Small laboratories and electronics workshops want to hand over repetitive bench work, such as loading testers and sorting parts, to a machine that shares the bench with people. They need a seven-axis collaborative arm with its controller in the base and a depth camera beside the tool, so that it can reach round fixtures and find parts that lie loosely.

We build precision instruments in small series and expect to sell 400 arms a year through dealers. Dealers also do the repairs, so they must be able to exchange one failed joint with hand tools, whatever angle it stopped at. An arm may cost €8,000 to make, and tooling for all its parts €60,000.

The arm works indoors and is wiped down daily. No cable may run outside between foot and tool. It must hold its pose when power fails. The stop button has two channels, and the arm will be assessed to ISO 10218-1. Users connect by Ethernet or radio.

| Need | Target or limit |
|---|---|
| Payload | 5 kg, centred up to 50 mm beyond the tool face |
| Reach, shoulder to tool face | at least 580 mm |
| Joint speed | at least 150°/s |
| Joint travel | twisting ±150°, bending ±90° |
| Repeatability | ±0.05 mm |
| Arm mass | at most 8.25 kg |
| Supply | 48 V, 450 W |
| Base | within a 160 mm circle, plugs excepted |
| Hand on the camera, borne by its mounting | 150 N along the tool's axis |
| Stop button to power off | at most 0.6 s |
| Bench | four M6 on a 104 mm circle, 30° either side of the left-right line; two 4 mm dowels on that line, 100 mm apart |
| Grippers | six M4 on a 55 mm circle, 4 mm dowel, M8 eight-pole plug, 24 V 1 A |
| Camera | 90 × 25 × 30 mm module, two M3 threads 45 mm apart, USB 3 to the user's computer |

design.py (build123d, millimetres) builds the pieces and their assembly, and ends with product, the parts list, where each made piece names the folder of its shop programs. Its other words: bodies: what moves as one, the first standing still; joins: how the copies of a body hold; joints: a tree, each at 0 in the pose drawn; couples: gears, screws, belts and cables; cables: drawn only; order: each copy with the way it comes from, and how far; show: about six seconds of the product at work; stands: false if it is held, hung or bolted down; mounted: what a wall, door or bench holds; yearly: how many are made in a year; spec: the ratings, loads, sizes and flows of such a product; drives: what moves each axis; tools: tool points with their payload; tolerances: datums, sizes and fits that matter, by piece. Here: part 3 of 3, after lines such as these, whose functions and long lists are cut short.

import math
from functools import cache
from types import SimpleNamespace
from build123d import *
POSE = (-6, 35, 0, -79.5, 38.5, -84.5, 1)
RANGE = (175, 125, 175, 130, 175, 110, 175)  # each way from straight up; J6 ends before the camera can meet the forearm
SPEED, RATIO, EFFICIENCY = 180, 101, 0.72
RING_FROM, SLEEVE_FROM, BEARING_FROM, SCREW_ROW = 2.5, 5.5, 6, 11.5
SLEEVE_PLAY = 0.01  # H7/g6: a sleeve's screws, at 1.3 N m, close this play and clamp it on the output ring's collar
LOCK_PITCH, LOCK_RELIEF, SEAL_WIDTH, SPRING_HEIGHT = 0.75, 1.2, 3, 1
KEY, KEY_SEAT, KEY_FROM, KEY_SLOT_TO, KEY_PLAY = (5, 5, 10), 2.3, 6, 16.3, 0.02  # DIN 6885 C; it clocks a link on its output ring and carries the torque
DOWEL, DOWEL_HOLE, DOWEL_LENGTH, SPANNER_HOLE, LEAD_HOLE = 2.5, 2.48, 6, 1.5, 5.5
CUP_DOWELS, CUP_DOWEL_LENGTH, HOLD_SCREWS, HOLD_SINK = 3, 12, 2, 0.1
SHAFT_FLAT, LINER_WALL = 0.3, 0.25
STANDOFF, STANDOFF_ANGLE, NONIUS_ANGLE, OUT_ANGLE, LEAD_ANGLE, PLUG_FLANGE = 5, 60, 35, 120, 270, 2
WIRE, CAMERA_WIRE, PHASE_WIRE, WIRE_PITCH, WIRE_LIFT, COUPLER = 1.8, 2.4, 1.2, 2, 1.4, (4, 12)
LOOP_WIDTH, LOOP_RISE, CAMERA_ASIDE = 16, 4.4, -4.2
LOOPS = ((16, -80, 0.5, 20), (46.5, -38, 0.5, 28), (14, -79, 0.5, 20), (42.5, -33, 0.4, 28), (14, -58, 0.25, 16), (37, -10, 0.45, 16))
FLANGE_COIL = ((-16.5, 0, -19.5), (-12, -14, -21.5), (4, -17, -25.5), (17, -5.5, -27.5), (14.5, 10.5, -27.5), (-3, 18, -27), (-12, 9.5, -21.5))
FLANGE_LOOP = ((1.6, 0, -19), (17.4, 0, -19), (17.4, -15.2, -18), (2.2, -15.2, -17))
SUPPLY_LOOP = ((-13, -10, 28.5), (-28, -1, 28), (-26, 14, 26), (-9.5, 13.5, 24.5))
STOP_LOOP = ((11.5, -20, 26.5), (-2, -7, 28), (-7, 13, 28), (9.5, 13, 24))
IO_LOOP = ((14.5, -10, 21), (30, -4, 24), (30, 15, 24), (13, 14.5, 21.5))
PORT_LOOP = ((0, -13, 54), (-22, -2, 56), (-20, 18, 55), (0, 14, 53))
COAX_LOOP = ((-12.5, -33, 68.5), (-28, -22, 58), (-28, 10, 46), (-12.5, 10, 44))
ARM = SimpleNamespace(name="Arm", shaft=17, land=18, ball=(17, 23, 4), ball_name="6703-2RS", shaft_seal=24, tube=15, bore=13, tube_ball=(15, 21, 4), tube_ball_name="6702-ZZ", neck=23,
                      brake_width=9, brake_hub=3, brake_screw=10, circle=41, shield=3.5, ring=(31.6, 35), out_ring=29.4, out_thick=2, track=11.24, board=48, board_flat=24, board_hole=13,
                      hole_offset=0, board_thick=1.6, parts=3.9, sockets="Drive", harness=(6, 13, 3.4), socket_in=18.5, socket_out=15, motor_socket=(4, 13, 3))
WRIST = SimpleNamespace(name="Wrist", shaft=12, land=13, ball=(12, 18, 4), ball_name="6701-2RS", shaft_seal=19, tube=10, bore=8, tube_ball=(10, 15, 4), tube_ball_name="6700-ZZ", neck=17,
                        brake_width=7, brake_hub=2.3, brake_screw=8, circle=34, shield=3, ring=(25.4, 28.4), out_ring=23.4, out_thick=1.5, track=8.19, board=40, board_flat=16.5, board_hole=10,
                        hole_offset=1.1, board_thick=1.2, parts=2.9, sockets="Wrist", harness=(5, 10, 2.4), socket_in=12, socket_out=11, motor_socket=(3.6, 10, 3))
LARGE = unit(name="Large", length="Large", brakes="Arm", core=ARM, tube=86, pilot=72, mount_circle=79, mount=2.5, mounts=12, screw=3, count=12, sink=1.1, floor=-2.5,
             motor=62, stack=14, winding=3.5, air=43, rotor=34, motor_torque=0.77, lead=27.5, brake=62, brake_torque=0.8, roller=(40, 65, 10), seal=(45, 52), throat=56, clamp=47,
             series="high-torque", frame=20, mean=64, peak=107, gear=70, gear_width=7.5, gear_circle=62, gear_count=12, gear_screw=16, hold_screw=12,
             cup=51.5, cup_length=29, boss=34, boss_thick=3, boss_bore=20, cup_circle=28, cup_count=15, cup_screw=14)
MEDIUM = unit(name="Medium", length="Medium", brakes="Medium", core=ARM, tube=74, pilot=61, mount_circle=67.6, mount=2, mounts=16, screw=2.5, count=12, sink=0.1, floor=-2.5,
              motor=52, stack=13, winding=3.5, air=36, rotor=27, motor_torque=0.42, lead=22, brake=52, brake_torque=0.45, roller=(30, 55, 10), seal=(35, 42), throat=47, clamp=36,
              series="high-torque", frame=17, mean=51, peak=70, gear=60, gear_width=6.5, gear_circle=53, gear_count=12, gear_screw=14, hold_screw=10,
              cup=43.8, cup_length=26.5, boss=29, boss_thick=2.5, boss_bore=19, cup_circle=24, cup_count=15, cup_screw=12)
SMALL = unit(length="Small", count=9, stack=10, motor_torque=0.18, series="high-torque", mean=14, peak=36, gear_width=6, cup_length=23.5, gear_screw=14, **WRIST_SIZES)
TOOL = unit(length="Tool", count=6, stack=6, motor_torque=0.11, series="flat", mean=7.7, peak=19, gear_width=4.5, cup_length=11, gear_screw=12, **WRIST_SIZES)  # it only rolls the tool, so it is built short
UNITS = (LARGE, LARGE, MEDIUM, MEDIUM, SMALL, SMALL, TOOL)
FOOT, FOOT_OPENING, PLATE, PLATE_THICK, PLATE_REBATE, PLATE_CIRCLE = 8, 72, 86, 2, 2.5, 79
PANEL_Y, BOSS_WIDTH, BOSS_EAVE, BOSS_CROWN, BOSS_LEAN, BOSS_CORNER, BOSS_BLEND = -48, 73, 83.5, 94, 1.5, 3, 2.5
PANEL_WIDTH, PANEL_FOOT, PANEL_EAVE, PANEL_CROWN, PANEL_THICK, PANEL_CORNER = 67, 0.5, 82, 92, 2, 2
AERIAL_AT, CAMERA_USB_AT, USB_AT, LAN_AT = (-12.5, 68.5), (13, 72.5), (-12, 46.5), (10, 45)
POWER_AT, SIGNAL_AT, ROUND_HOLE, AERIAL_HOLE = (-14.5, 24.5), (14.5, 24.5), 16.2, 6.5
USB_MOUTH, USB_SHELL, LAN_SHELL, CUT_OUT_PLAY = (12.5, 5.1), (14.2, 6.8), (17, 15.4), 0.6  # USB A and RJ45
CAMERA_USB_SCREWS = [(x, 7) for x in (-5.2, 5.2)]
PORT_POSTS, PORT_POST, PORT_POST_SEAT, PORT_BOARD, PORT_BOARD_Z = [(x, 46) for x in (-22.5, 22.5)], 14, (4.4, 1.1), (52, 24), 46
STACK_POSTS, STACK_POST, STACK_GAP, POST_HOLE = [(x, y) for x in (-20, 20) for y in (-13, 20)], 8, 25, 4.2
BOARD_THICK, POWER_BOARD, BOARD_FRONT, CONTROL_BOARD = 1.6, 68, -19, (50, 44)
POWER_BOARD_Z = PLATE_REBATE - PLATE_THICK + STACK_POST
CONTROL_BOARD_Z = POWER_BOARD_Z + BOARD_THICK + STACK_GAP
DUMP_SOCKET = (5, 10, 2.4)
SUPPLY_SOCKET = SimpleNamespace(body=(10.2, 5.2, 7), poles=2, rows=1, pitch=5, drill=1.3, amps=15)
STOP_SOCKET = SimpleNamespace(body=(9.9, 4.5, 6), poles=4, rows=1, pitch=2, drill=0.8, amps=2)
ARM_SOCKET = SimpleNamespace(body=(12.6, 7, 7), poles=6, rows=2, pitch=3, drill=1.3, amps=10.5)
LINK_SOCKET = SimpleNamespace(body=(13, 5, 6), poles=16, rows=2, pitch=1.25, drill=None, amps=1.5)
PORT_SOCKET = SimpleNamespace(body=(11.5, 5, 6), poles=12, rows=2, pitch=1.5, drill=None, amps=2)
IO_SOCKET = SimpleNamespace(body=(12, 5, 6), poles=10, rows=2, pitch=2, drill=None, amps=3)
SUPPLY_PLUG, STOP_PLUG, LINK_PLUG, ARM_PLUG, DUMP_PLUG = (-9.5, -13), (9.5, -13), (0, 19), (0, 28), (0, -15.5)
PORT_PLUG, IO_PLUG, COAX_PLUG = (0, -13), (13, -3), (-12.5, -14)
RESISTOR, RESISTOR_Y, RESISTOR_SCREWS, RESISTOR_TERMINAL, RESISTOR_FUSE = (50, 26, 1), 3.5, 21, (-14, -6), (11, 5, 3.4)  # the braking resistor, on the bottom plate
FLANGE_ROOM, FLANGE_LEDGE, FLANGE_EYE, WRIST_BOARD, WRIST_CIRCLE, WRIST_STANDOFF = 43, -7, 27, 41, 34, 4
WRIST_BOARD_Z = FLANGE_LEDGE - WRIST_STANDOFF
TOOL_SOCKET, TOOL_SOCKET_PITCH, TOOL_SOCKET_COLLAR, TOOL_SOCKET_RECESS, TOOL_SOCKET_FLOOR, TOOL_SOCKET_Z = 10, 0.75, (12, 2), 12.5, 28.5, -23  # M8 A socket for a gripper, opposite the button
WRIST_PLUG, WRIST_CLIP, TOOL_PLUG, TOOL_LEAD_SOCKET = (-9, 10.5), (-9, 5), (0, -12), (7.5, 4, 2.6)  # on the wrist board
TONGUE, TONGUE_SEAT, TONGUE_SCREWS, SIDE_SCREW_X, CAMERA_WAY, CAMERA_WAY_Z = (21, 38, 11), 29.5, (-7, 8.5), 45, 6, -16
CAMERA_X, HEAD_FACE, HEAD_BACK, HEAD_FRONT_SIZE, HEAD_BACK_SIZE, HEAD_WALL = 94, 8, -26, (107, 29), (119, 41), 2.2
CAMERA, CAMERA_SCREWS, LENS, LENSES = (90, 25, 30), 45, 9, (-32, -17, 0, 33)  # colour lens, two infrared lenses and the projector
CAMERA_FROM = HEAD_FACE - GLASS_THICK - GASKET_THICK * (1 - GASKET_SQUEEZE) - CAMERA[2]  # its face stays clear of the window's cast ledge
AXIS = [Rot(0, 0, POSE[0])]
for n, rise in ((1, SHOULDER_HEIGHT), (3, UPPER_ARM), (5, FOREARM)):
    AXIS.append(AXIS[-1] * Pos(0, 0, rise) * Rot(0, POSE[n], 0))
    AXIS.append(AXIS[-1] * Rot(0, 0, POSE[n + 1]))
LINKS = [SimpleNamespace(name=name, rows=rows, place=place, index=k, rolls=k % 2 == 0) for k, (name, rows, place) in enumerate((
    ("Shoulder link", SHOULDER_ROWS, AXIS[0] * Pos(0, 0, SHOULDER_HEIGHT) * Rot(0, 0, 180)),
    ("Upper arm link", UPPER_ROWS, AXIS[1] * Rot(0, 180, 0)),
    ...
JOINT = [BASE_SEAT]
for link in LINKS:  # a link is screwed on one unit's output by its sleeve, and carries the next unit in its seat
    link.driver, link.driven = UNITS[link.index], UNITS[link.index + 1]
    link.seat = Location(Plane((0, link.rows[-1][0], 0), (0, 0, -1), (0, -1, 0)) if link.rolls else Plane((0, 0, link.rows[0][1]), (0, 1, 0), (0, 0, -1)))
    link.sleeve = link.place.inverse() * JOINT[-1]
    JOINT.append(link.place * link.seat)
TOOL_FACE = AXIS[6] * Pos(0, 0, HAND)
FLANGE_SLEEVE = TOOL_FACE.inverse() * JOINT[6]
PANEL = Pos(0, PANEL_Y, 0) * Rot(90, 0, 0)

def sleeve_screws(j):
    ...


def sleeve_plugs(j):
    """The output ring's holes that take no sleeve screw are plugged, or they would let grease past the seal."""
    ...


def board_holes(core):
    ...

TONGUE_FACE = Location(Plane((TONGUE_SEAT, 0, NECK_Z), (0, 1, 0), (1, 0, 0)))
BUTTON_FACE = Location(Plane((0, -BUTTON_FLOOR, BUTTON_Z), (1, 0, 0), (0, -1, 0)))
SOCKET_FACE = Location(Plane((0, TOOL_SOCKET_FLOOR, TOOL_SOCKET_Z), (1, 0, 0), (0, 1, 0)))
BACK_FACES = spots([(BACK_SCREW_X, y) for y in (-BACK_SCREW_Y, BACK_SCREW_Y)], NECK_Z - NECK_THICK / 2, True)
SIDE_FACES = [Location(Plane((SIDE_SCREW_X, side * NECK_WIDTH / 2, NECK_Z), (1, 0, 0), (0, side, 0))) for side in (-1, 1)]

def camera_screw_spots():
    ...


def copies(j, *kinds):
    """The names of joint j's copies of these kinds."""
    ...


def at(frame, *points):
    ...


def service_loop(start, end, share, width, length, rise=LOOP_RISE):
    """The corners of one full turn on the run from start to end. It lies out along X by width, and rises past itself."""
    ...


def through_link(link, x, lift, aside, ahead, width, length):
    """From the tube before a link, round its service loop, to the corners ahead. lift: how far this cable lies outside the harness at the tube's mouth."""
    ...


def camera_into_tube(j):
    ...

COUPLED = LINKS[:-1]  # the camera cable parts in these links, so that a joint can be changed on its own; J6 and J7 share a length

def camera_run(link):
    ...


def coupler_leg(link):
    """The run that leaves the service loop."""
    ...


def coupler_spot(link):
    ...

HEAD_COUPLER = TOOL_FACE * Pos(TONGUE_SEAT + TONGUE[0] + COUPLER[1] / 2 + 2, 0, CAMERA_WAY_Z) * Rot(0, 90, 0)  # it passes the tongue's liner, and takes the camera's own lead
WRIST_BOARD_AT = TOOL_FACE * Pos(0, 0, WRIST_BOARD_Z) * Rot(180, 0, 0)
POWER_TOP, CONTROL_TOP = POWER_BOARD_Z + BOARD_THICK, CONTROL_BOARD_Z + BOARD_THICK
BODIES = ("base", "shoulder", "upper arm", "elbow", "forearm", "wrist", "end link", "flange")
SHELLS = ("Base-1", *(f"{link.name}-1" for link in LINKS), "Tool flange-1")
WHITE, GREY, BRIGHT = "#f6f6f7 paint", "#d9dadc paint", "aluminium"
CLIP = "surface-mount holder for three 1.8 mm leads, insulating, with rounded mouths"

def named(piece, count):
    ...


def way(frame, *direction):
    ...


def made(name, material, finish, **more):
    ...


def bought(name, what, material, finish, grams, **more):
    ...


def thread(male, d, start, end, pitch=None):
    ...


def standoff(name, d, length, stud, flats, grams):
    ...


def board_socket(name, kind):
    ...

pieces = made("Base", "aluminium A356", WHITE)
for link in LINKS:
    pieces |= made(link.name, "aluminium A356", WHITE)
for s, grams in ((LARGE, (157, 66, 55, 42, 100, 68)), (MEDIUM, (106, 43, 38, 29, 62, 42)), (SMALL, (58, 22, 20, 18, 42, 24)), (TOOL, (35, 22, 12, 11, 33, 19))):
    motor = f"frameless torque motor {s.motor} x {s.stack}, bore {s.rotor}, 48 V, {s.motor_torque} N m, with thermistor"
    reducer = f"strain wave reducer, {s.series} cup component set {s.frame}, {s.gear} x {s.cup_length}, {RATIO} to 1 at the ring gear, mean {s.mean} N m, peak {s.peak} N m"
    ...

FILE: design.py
for s, watts, grams in ((LARGE, 12, (67, 93, 130, 17)), (MEDIUM, 10, (49, 71, 85, 10)), (SMALL, 6, (21, 29, 44, 6))):
    roller = "crossed roller bearing {} x {} x {}, split outer ring".format(*s.roller)
    brake = f"slim spring-applied brake {s.brake_torque} N m, bore {s.core.shaft}, {s.brake} x {s.core.brake_width}, 48 V, opened with {watts} W and held open with {watts / 4:g} W"
    pieces |= bought(f"{s.name} roller inner ring", roller, "bearing steel", "ground steel", grams[0]) | bought(f"{s.name} roller outer ring", roller, "bearing steel", "ground steel", grams[1])
    pieces |= bought(f"{s.brakes} brake body", brake, "mild steel S235", "zinc steel", grams[2], threads=[thread(False, 2, (x, y, 0), (x, y, 4)) for x, y in board_holes(s.core)])
    pieces |= bought(f"{s.brakes} brake disc", brake, "steel hub and disc with linings", "blackened steel", grams[3])
    pieces |= bought(f"{s.name} output seal", "slim rotary shaft seal {} x {} x 3, NBR".format(*s.seal), "rubber NBR", "black rubber", round(s.seal[0] / 25, 1))
    pieces |= made(f"{s.name} band", "silicone", "#d2d3d5 plastic")
    pieces |= made(f"{s.name} end shield", "aluminium 6061-T6", BRIGHT) | made(f"{s.name} gear cover", "aluminium 6061-T6", BRIGHT) | made(f"{s.name} cup seat", "alloy steel 42CrMo4", "bright steel")
    pieces |= made(f"{s.name} lock ring", "aluminium 7075-T6", BRIGHT, threads=[thread(True, s.lock, (0, 0, RING_FROM), (0, 0, BEARING_FROM), LOCK_PITCH)])
    pieces |= {f"{s.name} mount screw": {"bought": f"ISO4762 M{s.mount}x8"}, f"{s.name} cup dowel": {"bought": f"ISO2338 {s.screw}x{CUP_DOWEL_LENGTH}"},
               f"{s.name} hold screw": {"bought": f"ISO10642 M2x{s.hold_screw}"},
               f"{s.name} cup screw": {"bought": f"ISO4762 M{s.screw}x{s.cup_screw}"}}  # cap screws of class 12.9, tightened to 1.7 N m (M3), 1 N m (M2.5) and 0.5 N m (M2)
for core, amps, pitch, grams in ((ARM, 12, 1.28, (1.6, 2.4, 1.4, 2.2, 3, 6, 0.25)), (WRIST, 6.5, 2, (1, 2, 0.7, 1.2, 2, 3, 0.15))):
    pieces |= made(f"{core.name} encoder carrier", "free-cutting steel 11SMnPb30", "zinc steel") | made(f"{core.name} drive board", "FR4", "green")
    for kind, name, size, masses in (("ball", core.ball_name, core.ball, grams[:2]), ("tube bearing", core.tube_ball_name, core.tube_ball, grams[2:4])):
        for ring, mass in zip(("inner", "outer"), masses):
            pieces |= bought(f"{core.name} {kind} {ring} ring", "ball bearing {} {} x {} x {}".format(name, *size), "bearing steel", "ground steel", mass)
    pieces |= bought(f"{core.name} motor magnet ring", "encoder ring magnet {} x {}, 14 radial poles, as the rotor has".format(*core.ring), "sintered neodymium magnet", "nickel", grams[4])
    pieces |= bought(f"{core.name} output magnet ring", f"absolute encoder disc {core.tube} x {core.out_ring} x {core.out_thick}, master and nonius tracks of {pitch} mm poles", "bonded magnet on steel", "dark grey plastic", grams[5])
    pieces |= bought(f"{core.name} wave spring", f"wave spring washer for a {core.ball[1]} mm bearing, 30 N", "spring steel", "bright steel", grams[6], flexible=True)
    pieces |= bought(f"{core.name} shaft seal", f"slim rotary shaft seal {core.land} x {core.shaft_seal} x 3, NBR", "rubber NBR", "black rubber", 0.6)
    pieces |= bought(f"{core.name} lead bush", f"flared PTFE cable bush {LEAD_HOLE} x {LINER_WALL}", "PTFE", "white plastic", 0.04)
    pieces |= {f"{core.name} brake screw": {"bought": f"ISO4762 M2x{core.brake_screw}"}}
    # A connector is one block for socket and latching plug, on a footprint to suit it; contacts go into a plug after its wires are threaded
    pieces |= bought(f"{core.sockets} harness socket", f"keyed surface-mount wire-to-board connector, side entry, 2 power blades {amps} A, 4 signal poles", "PA6-GF30 V0", "black plastic", 0.4)
    what = f"keyed blind-mate connector, 3 power blades {amps} A, 4 signal poles"
    pieces |= bought(f"{core.sockets} motor socket", f"socket of a {what}", "PA6-GF30 V0", "white plastic", 0.2) | bought(f"{core.name} motor plug", f"plug of a {what}", "PA6-GF30 V0", "white plastic", 0.3)
for name, size in {"Shield screw": "ISO4762 M2x6", "Drive board screw": "ISO4762 M2x4", "Link sleeve screw": "ISO10642 M3x8", "Housing dowel": f"ISO2338 {DOWEL}x{DOWEL_LENGTH}", "Plate screw": "ISO10642 M2.5x6",
                   "Ring plug": "ISO4026 M3x3", "Connector board screw": "ISO4762 M2.5x8", "Plate post": "STANDOFF M3x8", "Controller screw": "ISO4762 M3x6", "Wrist board screw": "ISO4762 M2x4",
                   "Tongue screw": "ISO4762 M3x30", "Resistor screw": "ISO10642 M2.5x6", "Resistor nut": "ISO4032 M2.5"}.items():
    pieces[name] = {"bought": size}
for name, size in {"Panel screw": "ISO10642 M2.5x6", "USB screw": "ISO10642 M2x6", "Disc screw": "ISO10642 M2.5x6",
                   "Bracket screw": "ISO10642 M2.5x10", "Neck screw": "ISO10642 M2.5x8", "Lid screw": "ISO10642 M2.5x12", "Camera screw": "ISO10642 M3x12"}.items():
    pieces[name] = {"bought": size, "finish": "stainless steel"}
for name, what, grams in (("Power", "8 contacts, 48 V, 4 x 5 A a pole", 3), ("Signal", "26 contacts, 24 V 2 A", 3)):
    what = f"push-pull circular panel socket M16, {what}"
    pieces |= bought(f"{name} socket", what, "brass", "chrome", 14, threads=[thread(True, 16, (0, 0, 0), (0, 0, -9), 1)]) | bought(f"{name} insert", what, "PEEK with gold contacts", "#b9781e plastic", grams)
for entry in (
        standoff("Short standoff", 2, STANDOFF, 3, 4, 0.6), standoff("Flange standoff", 2, WRIST_STANDOFF, 3, 4, 0.5), standoff("Stack standoff", 3, STACK_GAP, 6, 5.5, 5.5),
        bought("Link key", "parallel key DIN6885 C {} x {} x {}".format(*KEY), "steel C45", "bright steel", 1.9),
        bought("Wrist socket", "keyed surface-mount wire-to-board connector, side entry, 2 power blades 6.5 A, 4 signal poles", "PA6-GF30 V0", "black plastic", 0.3),
        bought("Resistor socket", "keyed surface-mount wire-to-board connector, side entry, 2 poles 6.5 A", "PA6-GF30 V0", "black plastic", 0.3),
        board_socket("Supply socket", SUPPLY_SOCKET), board_socket("Stop socket", STOP_SOCKET), board_socket("Arm socket", ARM_SOCKET),
        board_socket("Link socket", LINK_SOCKET), board_socket("Port socket", PORT_SOCKET), board_socket("IO socket", IO_SOCKET),
        bought("Flange clip", CLIP, "LCP", "black plastic", 0.04),
        bought("Tool lead socket", "keyed wire-to-board connector, 8 poles 2 A, top entry", "PA6-GF30 V0", "white plastic", 0.2),
        bought("Tool socket", "flush circular connector M8 A, 8 poles, 30 V 1.5 A, with lead", "brass and PA66", "nickel", 4, inside="black plastic",
               threads=[thread(True, TOOL_SOCKET, (0, 0, 0), (0, 0, -8), TOOL_SOCKET_PITCH)]),
        bought("Braking resistor", "thick-film braking resistor on steel, 12 ohm, 250 W for 2 s, 25 W on its plate, with 150 C thermal fuse and lead", "stainless steel 430", "dark green paint", 10),
        bought("Tongue liner", f"flared PTFE cable bush {CAMERA_WAY} x {LINER_WALL}", "PTFE", "white plastic", 0.3),
        bought("Harness clip", CLIP, "LCP", "black plastic", 0.04),
        bought("Camera cable coupler", "in-line micro-coaxial plug and socket for USB 3, on the camera cable", "brass and LCP", "nickel", 0.5),
        bought("Coax socket", "U.FL coaxial connector", "brass", "brass", 0.1),
        bought("Socket nut", "panel nut M16 x 1", "brass", "chrome", 3, threads=[thread(False, 16, (0, 0, 0), (0, 0, 3), 1)]),
        bought("Camera USB socket", "USB 3 A panel socket with flange and fixed lead", "steel and PBT", "#1f4a86 plastic", 6,
               threads=[thread(False, 2, (x, y, -PANEL_THICK), (x, y, -PANEL_THICK - 5)) for x, y in CAMERA_USB_SCREWS]),
        bought("USB socket", "USB 2 A board socket, top entry", "steel and PBT", "nickel", 2, inside="black plastic"),
        bought("Ethernet socket", "shielded RJ45 board socket with magnetics and lamps, top entry", "steel and PBT", "nickel", 5, inside="black plastic"),
        bought("Antenna jack", "SMA bulkhead jack", "brass", "brass", 3, threads=[thread(True, 6.35, (0, 0, 0), (0, 0, 8), 0.706)]),
        bought("Antenna nut", "SMA panel nut 1/4-36", "brass", "blackened steel", 0.3, threads=[thread(False, 6.35, (0, 0, 0), (0, 0, 1.6), 0.706)]),
        bought("Antenna", "right-angle stub antenna 2.4 GHz, SMA", "TPU on brass", "black plastic", 6, threads=[thread(False, 6.35, (0, 0, 1.8), (0, 0, 8), 0.706)]),
        bought("Panel post", "concealed-head clinch standoff M2.5 x 14", "stainless steel 303", "stainless steel", 1.4, threads=[thread(False, 2.5, (0, 0, PORT_POST), (0, 0, 6))]),
        bought("Guiding switch", "tact switch 6 x 6, side-actuated, 24 V 50 mA", "PA6-GF30", "black plastic", 0.3),
        bought("Depth camera", "stereo depth camera module 90 x 25 x 30, USB 3 on a fixed lead, 5 V 2.5 W", "aluminium and glass", "dark grey paint", 90,
               threads=[thread(False, 3, (x, y, CAMERA_FROM), (x, y, CAMERA_FROM + 5)) for x, y in camera_screw_spots()]),
        made("Panel", "aluminium 5052-H32", "#cfd0d2 paint"), made("Bottom plate", "aluminium 5052-H32", BRIGHT),
        made("Power board", "FR4", "green"), made("Controller board", "FR4", "green"), made("Connector board", "FR4", "green"), made("Wrist board", "FR4", "green"),
        made("Tool flange", "aluminium 6061-T6", "#e4e5e7 anodised"), made("Centre disc", "aluminium 6061-T6", "#c2c3c6 anodised"), made("Tongue", "aluminium 6061-T6", BRIGHT),
        made("Button", "silicone", "#cbccce plastic"), made("Camera bracket", "aluminium A356", GREY), made("Camera lid", "aluminium A356", GREY),
        made("Camera gasket", "foam", "black rubber"), made("Window", "acrylic", "#141414 plastic")):
    pieces |= entry

STILL = ("housing", "end shield", "lead bush", "cup seat", "stator", "windings", "flexspline", "roller inner ring", "mount screw", "cup screw", "cup dowel", "shaft seal", "brake body", "brake screw",
         "drive board", "standoff", "screw", "board screw", "dowel", "harness socket", "motor socket", "motor plug", "clip")
OUTPUT = ("output ring", "key", "lock ring", "gear cover", "band", "ring gear", "roller outer ring", "cable tube", "tube liner", "output seal", "gear screw", "hold screw", "output magnet ring", "sleeve screw", "plug",
          "wave spring", "tube bearing inner ring")
FAST = ("motor shaft", "rotor", "wave generator", "ball inner ring", "brake disc", "encoder carrier", "tube bearing outer ring", "motor magnet ring")
HAND_PIECES = ["Centre disc-1", *named("Disc screw", 3), *named("Flange standoff", 3), "Wrist board-1", *named("Wrist board screw", 3), "Wrist socket-1", "Flange clip-1", "Guiding switch-1", "Button-1",
               "Tool socket-1", "Tool lead socket-1", "Tongue-1", "Tongue liner-1", *named("Tongue screw", 2), "Camera bracket-1", *named("Bracket screw", 2), *named("Neck screw", 2),
               "Window-1", "Camera gasket-1", "Camera lid-1", *named("Lid screw", 2), "Depth camera-1", *named("Camera screw", 2)]
bodies = {body: [shell] for body, shell in zip(BODIES, SHELLS)}
bodies["flange"] += HAND_PIECES
COUPLERS = named("Camera cable coupler", len(COUPLED) + 1)
for body, copy in zip((*BODIES[1:-2], "flange"), COUPLERS):
    bodies[body].append(copy)
POWER_SOCKETS = ["Supply socket-1", "Stop socket-1", "Arm socket-1", "Link socket-1"]
joints, couples, drives = [], [], []
# The posts are clinched. Press fits on shaft and cable tube also take retaining compound; screws, plugs and lock rings take threadlocker, and the ring gear's faces sealant
joins = [*(["Panel-1", post, "press"] for post in named("Panel post", 2)), *(["Bottom plate-1", post, "press"] for post in named("Plate post", 4)),
         *([socket, "Power board-1", "solder"] for socket in (*POWER_SOCKETS, "Resistor socket-1")), ["Port socket-2", "Connector board-1", "solder"],
         *([socket, "Controller board-1", "solder"] for socket in ("Link socket-2", "IO socket-1", "Port socket-1")), ["Flange clip-1", "Wrist board-1", "solder"],
         ["Power insert-1", "Power socket-1", "press"], ["Signal insert-1", "Signal socket-1", "press"],
         ["Coax socket-1", "Controller board-1", "solder"], ["USB socket-1", "Connector board-1", "solder"], ["Ethernet socket-1", "Connector board-1", "solder"],
         ["Wrist socket-1", "Wrist board-1", "solder"], ["Guiding switch-1", "Wrist board-1", "solder"], ["Button-1", "Tool flange-1", "snap"], ["Window-1", "Camera bracket-1", "glue"],
         ["Tool lead socket-1", "Wrist board-1", "solder"], ["Tongue liner-1", "Tongue-1", "press"], ["Camera gasket-1", "Depth camera-1", "glue"]]
for j, s in enumerate(UNITS):
    name, axis = f"J{j + 1}", {"type": "hinge", "on": BODIES[j], "at": list(JOINT[j].position), "axis": way(AXIS[j], 0, j % 2, 1 - j % 2)}
    rear_ring, front_ring = copies(j, "ball outer ring")
    bodies[BODIES[j]] += [*copies(j, *STILL), rear_ring]
    bodies[BODIES[j + 1]] += [*copies(j, *OUTPUT), front_ring]
    bodies[f"{name} rotor"] = copies(j, *FAST)
    joints += [{"name": name, "moves": BODIES[j + 1], "range": [-RANGE[j] - POSE[j], RANGE[j] - POSE[j]], **axis}, {"name": f"{name} rotor", "moves": f"{name} rotor", **axis}]
    couples.append({"follows": f"{name} rotor", "drive": name, "ratio": RATIO, "between": copies(j, "wave generator", "ring gear"), "unit": True})
    drives.append({"joint": name, "by": copies(j, "stator", "rotor"), "rated": s.rated, "peak": s.peak, "speed": SPEED, "brake": True})
    for a, b, how in (("stator", "housing", "glue"), ("rotor", "motor shaft", "glue"), ("wave generator", "motor shaft", "press"), ("brake disc", "motor shaft", "press"),
                      ("ball inner ring", "motor shaft", "press"), ("encoder carrier", "motor shaft", "glue"), ("motor magnet ring", "encoder carrier", "glue"),
                      ("tube bearing outer ring", "encoder carrier", "glue"), ("tube bearing inner ring", "cable tube", "glue"), ("shaft seal", "housing", "press"), ("cup dowel", "housing", "press"),
                      ("output seal", "lock ring", "press"), ("cable tube", "gear cover", "press"), ("tube liner", "cable tube", "press"), ("output magnet ring", "cable tube", "glue"),
                      ("key", "output ring", "glue"), ("lead bush", "end shield", "press"), ("motor plug", "brake body", "glue"),
                      ("harness socket", "drive board", "solder"), ("motor socket", "drive board", "solder"), ("clip", "drive board", "solder")):
        joins += [[copy, *copies(j, b), how] for copy in copies(j, a)]
    joins += [[rear_ring, *copies(j, "end shield"), "glue"], [*copies(j, "dowel"), SHELLS[j], "press"]]


# A cup seat is screwed on its housing, centred by their roller bearing, and the dowel holes of both are drilled and reamed in line; a second reamer opens the seat's to a slip fit.
# They are marked as a set, taken apart and washed before the unit is built. Any cup fits any set: its boss centres it, and retaining compound fills the room round the dowels.
tolerances = {"together": [[f"{s.length} housing", f"{s.name} cup seat"] for s in (LARGE, MEDIUM, SMALL, TOOL)]}
for s in (LARGE, MEDIUM, SMALL, TOOL):
    tolerances[f"{s.length} output ring"] = {"features": [{"at": [(SLEEVE_PLAY - s.sleeve) / 2, 0, SCREW_ROW], "size": "h6"}]}


def put(names, frame, *direction, travel=90):
    return {"put": [names] if isinstance(names, str) else names, "from": way(frame, *direction), "travel": travel}


def sleeve_steps(j):
    """At a pitch joint the two screws beside the key face the link before it, and come in from the side."""
    holes = [JOINT[j] * spot for spot in sleeve_screws(j)]
    steps = [put(screw, hole, travel=12) for screw, hole in zip(copies(j, "sleeve screw"), holes)]
    for k in (0, -1) if j % 2 else ():
        steps[k] = {"put": steps[k]["put"], "path": [list(holes[k].z_axis.direction * 10), list(holes[k].y_axis.direction * -50)]}
    return steps


def unit_steps(j):
    """A joint unit is built and run in on its own. Whatever is pressed on the shaft goes on while its other end is bare and stands on the anvil, so no force passes the balls.
    The ring gear is fixed round the cup while that is still round. The wave generator is eased in as the output is turned by hand, and the mesh is checked before the brake locks the shaft."""
    front, rear = (lambda *kinds: put(copies(j, *kinds), JOINT[j], travel=120)), (lambda *kinds: put(copies(j, *kinds), JOINT[j], 0, 0, -1, travel=120))
    group = lambda name, *steps: {"group": f"J{j + 1} {name}", "steps": list(steps)}
    fit = lambda name, z: put(f"@J{j + 1} {name}", JOINT[j], 0, 0, z, travel=120)
    balls = [put(list(rings), JOINT[j], 0, 0, z) for rings, z in zip(zip(copies(j, "ball inner ring"), copies(j, "ball outer ring")), (-1, 1))]
    return [group("rotor", front("motor shaft"), rear("rotor"), balls[0]),
            group("shield", front("end shield"), front("lead bush")),
            group("carrier", front("encoder carrier"), rear("tube bearing inner ring", "tube bearing outer ring"), rear("motor magnet ring")),
            group("output", front("output ring"), rear("roller inner ring", "roller outer ring"), rear("lock ring"), rear("output seal"), put(copies(j, "key"), JOINT[j], 1, 0, 0, travel=12),
                  *(put(plug, JOINT[j] * spot, travel=12) for plug, spot in zip(copies(j, "plug"), sleeve_plugs(j)))),
            group("cover", front("gear cover"), rear("cable tube"), front("tube liner"), rear("wave spring")),
            group("board", front("drive board"), rear("harness socket"), rear("clip"), front("motor socket")),
            group("unit", front("housing"), front("cup dowel"), rear("shaft seal"), rear("stator", "windings"), fit("rotor", -1), fit("shield", -1), rear("screw"),
                  fit("output", 1), front("cup seat"), front("flexspline"), front("cup screw"), front("ring gear"), front("hold screw"), front("wave generator"), balls[1],
                  rear("brake body", "brake disc"), rear("brake screw"), rear("motor plug"), fit("carrier", -1), fit("cover", 1), front("gear screw"),
                  rear("output magnet ring"), rear("standoff"), fit("board", -1), rear("board screw"))]


FLOOR = Location()
order = [
    {"group": "connectors", "steps": [put("Connector board-1", PANEL), put(["USB socket-1", "Ethernet socket-1"], PANEL), put("Port socket-2", PANEL, 0, 0, -1)]},
    {"group": "panel", "steps": [put("Panel-1", PANEL), put(named("Panel post", 2), PANEL, 0, 0, -1), put(["Power socket-1", "Power insert-1"], PANEL), put(["Signal socket-1", "Signal insert-1"], PANEL),
                                 put(named("Socket nut", 2), PANEL, 0, 0, -1), put("Antenna jack-1", PANEL, 0, 0, -1), put("Antenna nut-1", PANEL), put("Camera USB socket-1", PANEL, 0, 0, -1),
                                 put(named("USB screw", 2), PANEL), put("@connectors", PANEL, 0, 0, -1), put(named("Connector board screw", 2), PANEL, 0, 0, -1)]},
    {"group": "power", "steps": [put("Power board-1", FLOOR), put(POWER_SOCKETS, FLOOR), put("Resistor socket-1", FLOOR, 0, 0, -1)]},
    {"group": "controller", "steps": [put("Controller board-1", FLOOR), put(["Link socket-2", "IO socket-1"], FLOOR, 0, 0, -1), put(["Port socket-1", "Coax socket-1"], FLOOR)]},
    {"group": "stack", "steps": [put("Bottom plate-1", FLOOR), put(named("Plate post", 4), FLOOR, 0, 0, -1), put("Braking resistor-1", FLOOR),
                                 put(named("Resistor screw", 2), FLOOR, 0, 0, -1), put(named("Resistor nut", 2), FLOOR), put("@power", FLOOR), put(named("Stack standoff", 4), FLOOR),
                                 put("@controller", FLOOR), put(named("Controller screw", 4), FLOOR)]},
    {"group": "wrist board", "steps": [put("Wrist board-1", WRIST_BOARD_AT), put(["Tool lead socket-1", "Guiding switch-1", "Wrist socket-1", "Flange clip-1"], WRIST_BOARD_AT)]},
    {"group": "flange", "steps": [put("Tool flange-1", TOOL_FACE), put(named("Flange standoff", 3), WRIST_BOARD_AT), put("@wrist board", WRIST_BOARD_AT), put(named("Wrist board screw", 3), WRIST_BOARD_AT),
                                  put("Button-1", TOOL_FACE * BUTTON_FACE, travel=20), put("Tongue-1", TOOL_FACE * TONGUE_FACE), put(named("Tongue screw", 2), TOOL_FACE * TONGUE_FACE),
                                  put("Tongue liner-1", TOOL_FACE * TONGUE_FACE), put("Tool socket-1", TOOL_FACE * SOCKET_FACE, travel=20)]},
    {"group": "camera", "steps": [put("Camera lid-1", TOOL_FACE), put("Depth camera-1", TOOL_FACE), put(named("Camera screw", 2), TOOL_FACE, 0, 0, -1), put("Camera gasket-1", TOOL_FACE)]},
    {"group": "head", "steps": [put("Camera bracket-1", TOOL_FACE), put("Window-1", TOOL_FACE), put("@camera", TOOL_FACE, 0, 0, -1), put(named("Lid screw", 2), TOOL_FACE, 0, 0, -1)]},
    *(step for j in range(7) for step in unit_steps(j)),
    {"put": ["Base-1"]}, put("@panel", PANEL, travel=40), put(named("Panel screw", 4), PANEL, travel=15),
    # The panel's leads hang out through the foot. They are plugged on the stack in the open, and go in with it
    put("@stack", FLOOR, 0, 0, -1, travel=50), put(named("Plate screw", 4), FLOOR, 0, 0, -1, travel=15)]
for j, s in enumerate(UNITS):
    order += [put(copies(j, "dowel"), JOINT[j], travel=15), put(f"@J{j + 1} unit", JOINT[j], travel=55), put(copies(j, "mount screw"), JOINT[j], travel=65),
              put(SHELLS[j + 1] if j < 6 else "@flange", JOINT[j], travel=55), *sleeve_steps(j)]
    if j < len(COUPLED):  # it is plugged in front of the next seat and goes back in with the cable's slack
        rest = coupler_spot(LINKS[j]).position
        stops = [rest, (rest + coupler_leg(LINKS[j])[1]) / 2, *at(JOINT[j + 1], (0, 0, UNITS[j + 1].back), (0, 0, 15))]
        order.append({"put": [COUPLERS[j]], "path": [list(b - a) for a, b in zip(stops, stops[1:])]})
order += [put("Centre disc-1", TOOL_FACE, travel=15), put(named("Disc screw", 3), TOOL_FACE, travel=15),
          put(COUPLERS[-1], HEAD_COUPLER, travel=20), put("@head", TOOL_FACE * TONGUE_FACE, travel=45),
          *(put(screw, TOOL_FACE * face, travel=14) for screw, face in zip(named("Neck screw", 2) + named("Bracket screw", 2), BACK_FACES + SIDE_FACES)),
          *({"put": copies(j, "band"), "in_place": "opened"} for j in range(7)),  # the bands are whole rings, stretched over the arm
          put("Antenna-1", PANEL, travel=20)]


def bent(body, corners, d):
    """A cable's way through corners, each rounded to a little over three diameters."""
    corners = [Vector(c) for c in corners]
    legs = [(b - a).normalized() for a, b in zip(corners, corners[1:])]
    points = [(corners[0], legs[0])]
    for corner, come, go in zip(corners[1:], legs, legs[1:]):
        reach = 3.15 * d * math.tan(math.radians(come.get_angle(go) / 2))
        reach = max(reach, min(d, 2))
        points += [(corner - come * reach, come), (corner + go * reach, go)]
    points.append((corners[-1], legs[-1]))
    return [[body, [round(v, 3) for v in p], [round(v, 5) for v in t]] for k, (p, t) in enumerate(points) if k == 0 or (p - points[k - 1][0]).length > 0.5]


def abreast(corners, across):
    """The corners of a lead that lies beside another, to its right as seen from above."""
    corners = [Vector(c) for c in corners]
    rights = [(b - a).cross(Vector(0, 0, 1)).normalized() for a, b in zip(corners, corners[1:])]
    return [corner + (come + go) * (across / (1 + come.dot(go))) for corner, come, go in zip(corners, [rights[0], *rights], [*rights, rights[-1]])]


def into_tube(j, across):
    """From a drive board's second socket into the joint's cable tube."""
    s = UNITS[j]
    z = s.board_from - WIRE_LIFT
    return bent(BODIES[j], at(JOINT[j] * Rot(0, 0, OUT_ANGLE), (s.core.socket_out - s.core.harness[0] / 2, across, z), (0.2, across, z), (0.2, across, s.rings + 6)), WIRE)


def onto_board(j, across):
    """The last corners before a drive board's first socket, which faces the link's neck or back."""
    s = UNITS[j]
    mouth, z = s.core.socket_in + s.core.harness[0] / 2, s.board_from - WIRE_LIFT
    if j % 2:
        return at(JOINT[j], (s.core.board_flat + 2, across, z), (mouth, across, z))
    if s is TOOL:
        return at(JOINT[j], (30, across, z), (mouth, across, z))
    return at(JOINT[j], (mouth + 6.5, across, z - 10), (mouth + 6.5, across, z), (mouth, across, z))


# Rails. 48 V 10 A: power socket -> power board (10 A fuse, surge clamps, two switches in series, one for each stop channel) -> red and black 1 mm2 wires -> J1 ... J7 -> wrist board.
#   The controller holds the arm to 450 W. From J5 on, a 5 A fuse on each drive guards the smaller sockets. Above 55 V the power board's chopper feeds the braking resistor, through its grey lead.
#   5 V 1 A: power board's converter, ahead of the stop switches -> link cable -> controller board -> port cable -> connector board. Each drive makes its own 5 V and 3.3 V.
#   24 V 1 A: wrist board's converter -> tool lead -> tool socket, with RS-485, two inputs and two outputs.
#   Camera: 5 V and data from an outside computer at the blue socket, in seven lengths through the seven tubes; the first is that socket's own lead, the last the camera's.
# Each motor (three yellow phases), its thermistor (white pair) and its brake (red pair): to the plug on the brake's back, and so to the joint's own drive board. A brake closes without current.
# Encoders: two chips on each drive board. One reads the 14-pole ring on the motor shaft from the side, the other the nonius disc on the cable tube, which gives the joint's absolute angle.
# Bus: CAN, controller -> link cable -> power board -> green cable -> J1 ... J7 -> wrist board, which reads the button. The green cable has four cores: the CAN pair and two stop lines.
#   The bus and the 5 V rail stay inside the robot: the signal socket has only the stop button's four leads, which withstand a stray 24 V, and the inputs and outputs.
# Stop button (outside): two channels of opposite sense -> signal socket -> stop cable -> power board. The controller sees it at once, brakes the arm with the motors and closes the brakes under torque.
#   Whatever it does, each channel's timer clears that channel's latch 0.45 s later; so it does if the controller's heartbeat ends. Each latch opens its own 48 V switch and drops its own stop line;
#   on every drive either line shuts the bridge and closes the brake without the processor, the coil emptying through a 30 V suppressor.
# The controller clears either latch at once by its own line: for a lost or runaway drive, a protective stop on two of its inputs, a chopper that stays on, and the switches' self-test.
#   It sets them again only on a reset. The braking resistor has a thermal fuse besides. Four inputs and four outputs: signal socket -> I/O cable -> controller board. Antenna: coaxial cable -> controller board.
cables = []
for across, finish in zip((-WIRE_PITCH, 0, WIRE_PITCH), ("red plastic", "black plastic", "green plastic")):
    start, ahead = Vector(-across, ARM_PLUG[1], POWER_TOP + ARM_SOCKET.body[2]), onto_board(0, across)[1:]
    turn = service_loop(start, ahead[0], 0.68, LOOP_WIDTH + 2 * across, LOOPS[0][3] + 2 * across)
    cables.append({"d": WIRE, "finish": finish, "through": bent("base", [start, *turn, *ahead], WIRE)})
    for link in LINKS:
        j, side = link.index, (link.seat * Pos(0, across, 0)).position.X
        corners = through_link(link, side, 0, 0, onto_board(j + 1, across), LOOP_WIDTH - 2 * side, LOOPS[j][3] - 2 * side)
        cables.append({"d": WIRE, "finish": finish, "through": into_tube(j, across) + bent(BODIES[j + 1], corners, WIRE)})
    mouth, z, (x, y) = FLANGE_SLEEVE.position.Z + TOOL.front, WRIST_BOARD_Z - WRIST.board_thick - WIRE_LIFT, WRIST_PLUG
    coil = abreast([(-0.6, 0, FLANGE_COIL[0][2]), *FLANGE_COIL, (x, 0, z), (x, WRIST.harness[0] / 2 - y, z)], across)
    ends = at(TOOL_FACE, (-0.6, across, mouth - 8), *coil)
    cables.append({"d": WIRE, "finish": finish, "through": into_tube(6, across) + bent("flange", ends, WIRE)})
x, z, y = *CAMERA_USB_AT, PANEL_Y + 12

camera_way = bent("base", [(x, y, z - USB_SHELL[1] / 2), (x, y, 61), (2, -8, 56), (*list(camera_into_tube(0)[0])[:2], 57), camera_into_tube(0)[1]], CAMERA_WIRE)
for link in LINKS:
    body, corners = BODIES[link.index + 1], camera_run(link)
    if link in COUPLED:
        k, (plug_end, socket_end) = corners.index(coupler_leg(link)[1]), at(coupler_spot(link), (0, 0, -1), (0, 0, 1))
        cables.append({"d": CAMERA_WIRE, "finish": "blue plastic", "through": camera_way + bent(body, [*corners[:k], plug_end], CAMERA_WIRE)})
        camera_way, corners = [], [socket_end, *corners[k:]]
    camera_way += bent(body, corners, CAMERA_WIRE)
(plug_end, socket_end), side = at(HEAD_COUPLER, (0, 0, -1), (0, 0, 1)), CAMERA_X - CAMERA[1] / 2
near, far = side - LOOP_WIDTH - 2, side - 2
for d, finish, through in (
        (CAMERA_WIRE, "blue plastic", camera_way + bent("flange", [*at(TOOL_FACE, (FLANGE_LOOP[0][0], 0, mouth - 8), *FLANGE_LOOP, (FLANGE_LOOP[-1][0], 0, CAMERA_WAY_Z)), plug_end], CAMERA_WIRE)),
        (CAMERA_WIRE, "blue plastic", bent("flange", [socket_end, *at(TOOL_FACE, (far, 0, CAMERA_WAY_Z), (far, LOOP_WIDTH, CAMERA_WAY_Z + 1), (near, LOOP_WIDTH, CAMERA_WAY_Z + 2),
                                                                      (near, 0, CAMERA_WAY_Z + 3.5), (side, 0, CAMERA_WAY_Z + 3.5))], CAMERA_WIRE)),
        (2.4, "grey plastic", bent("flange", at(TOOL_FACE, (0, TOOL_SOCKET_FLOOR - 8, TOOL_SOCKET_Z), (0, -TOOL_PLUG[1], TOOL_SOCKET_Z),
                                                (0, -TOOL_PLUG[1], WRIST_BOARD_Z - WRIST.board_thick - TOOL_LEAD_SOCKET[2])), 2.4))):
    cables.append({"d": d, "finish": finish, "through": through})
for j, s in enumerate(UNITS):
    frame, r = JOINT[j] * Rot(0, 0, LEAD_ANGLE), s.core.circle / 2
    rim_of_plug, z = r + s.core.motor_socket[0] / 2, s.brake_from - PLUG_FLANGE / 2
    for k, finish in enumerate(["yellow plastic"] * 3 + ["white plastic", "red plastic"]):
        across, start = (k - 1.5) * (PHASE_WIRE + 0.05), s.shield_to + 0.5 if k < 4 else s.brake_from + 4
        ends = [(s.lead, across, z), (rim_of_plug, across, z)] if s.lead > rim_of_plug else [(r + 0.5, across, s.brake_from)]
        cables.append({"d": PHASE_WIRE, "finish": finish, "through": bent(BODIES[j], at(frame, (s.lead, across, start), *ends), PHASE_WIRE)})
back, port_back = PANEL_Y + 20, PANEL_Y + PANEL_THICK + PORT_POST + BOARD_THICK + PORT_SOCKET.body[2]


def to_socket(start, loop, socket, z):
    """From the panel round a loop, and square into a socket's mouth at z."""
    return [start, *loop, (*socket, loop[-1][2]), (*socket, z)]


*supply, supply_end = to_socket((POWER_AT[0], back, POWER_AT[1]), SUPPLY_LOOP, SUPPLY_PLUG, POWER_TOP + SUPPLY_SOCKET.body[2])
for d, finish, corners in (
        *((2.2, finish, [*abreast(supply, across), Vector(supply_end) - (across, 0, 0)]) for across, finish in ((1.2, "red plastic"), (-1.2, "black plastic"))),
        (2.4, "grey plastic", to_socket((SIGNAL_AT[0] - 3, back, SIGNAL_AT[1] + 2), STOP_LOOP, STOP_PLUG, POWER_TOP + STOP_SOCKET.body[2])),
        (2.4, "grey plastic", to_socket((SIGNAL_AT[0], back, SIGNAL_AT[1] - 3.5), IO_LOOP, IO_PLUG, CONTROL_BOARD_Z - IO_SOCKET.body[2])),
        (2, "grey plastic", [(RESISTOR_TERMINAL[0], RESISTOR_TERMINAL[1] - 3, PLATE_REBATE + 2), (RESISTOR_TERMINAL[0], BOARD_FRONT - 8, PLATE_REBATE + 2),
                             (DUMP_PLUG[0], BOARD_FRONT - 8, POWER_BOARD_Z - WIRE_LIFT), (DUMP_PLUG[0], DUMP_PLUG[1] - DUMP_SOCKET[0] / 2, POWER_BOARD_Z - WIRE_LIFT)]),
        (3.5, "grey plastic", [(*LINK_PLUG, POWER_TOP + LINK_SOCKET.body[2]), (*LINK_PLUG, CONTROL_BOARD_Z - LINK_SOCKET.body[2])]),
        (3, "grey plastic", to_socket((0, port_back, PORT_BOARD_Z + 8), PORT_LOOP, PORT_PLUG, CONTROL_TOP + PORT_SOCKET.body[2])),
        (1.2, "black plastic", to_socket((AERIAL_AT[0], PANEL_Y + 9, AERIAL_AT[1]), COAX_LOOP, COAX_PLUG, CONTROL_TOP + 2.4))):
    cables.append({"d": d, "finish": finish, "through": bent("base", corners, d)})

product = {
    "name": "Seven-axis collaborative arm with depth camera", "yearly": 400,
    "pieces": pieces, "bodies": bodies, "joins": joins, "joints": joints, "couples": couples, "drives": drives, "cables": cables, "order": order, "tolerances": tolerances,
    "tools": [{"on": "Tool flange-1", "at": list(TOOL_FACE.position), "payload_kg": 5}],
    "stands": False, "mounted": ["Base-1"],  # by four M6 bolts that belong to the bench
    "show": [
        {"move": {"J1": 50, "J2": -55, "J3": 0, "J4": 10, "J5": -38.5, "J6": 10, "J7": 0}, "seconds": 1.3},
        {"move": {"J2": -80, "J4": 5, "J6": 24, "J7": 90}, "seconds": 1},
        {"move": {"J2": -50, "J4": 10, "J6": 0}, "seconds": 0.8},
        {"move": {"J1": 175, "J3": 35, "J5": -55, "J7": -90}, "seconds": 1.4},
        {"move": {"J2": -78, "J3": 10, "J4": 15, "J6": 14}, "seconds": 0.9},
        {"move": {"J1": 0, "J2": 0, "J3": 0, "J4": 0, "J5": 0, "J6": 0, "J7": 0}, "seconds": 1.5}],
    "spec": {"grams": 8250, "volts": 48, "watts": 450,
             "loads": [{"on": "Tool flange-1", "newtons": 49, "way": [0, 0, -1]}, {"on": "Camera bracket-1", "newtons": 150, "way": way(TOOL_FACE, 0, 0, -1)}]},  # the payload, and a hand on the camera
}
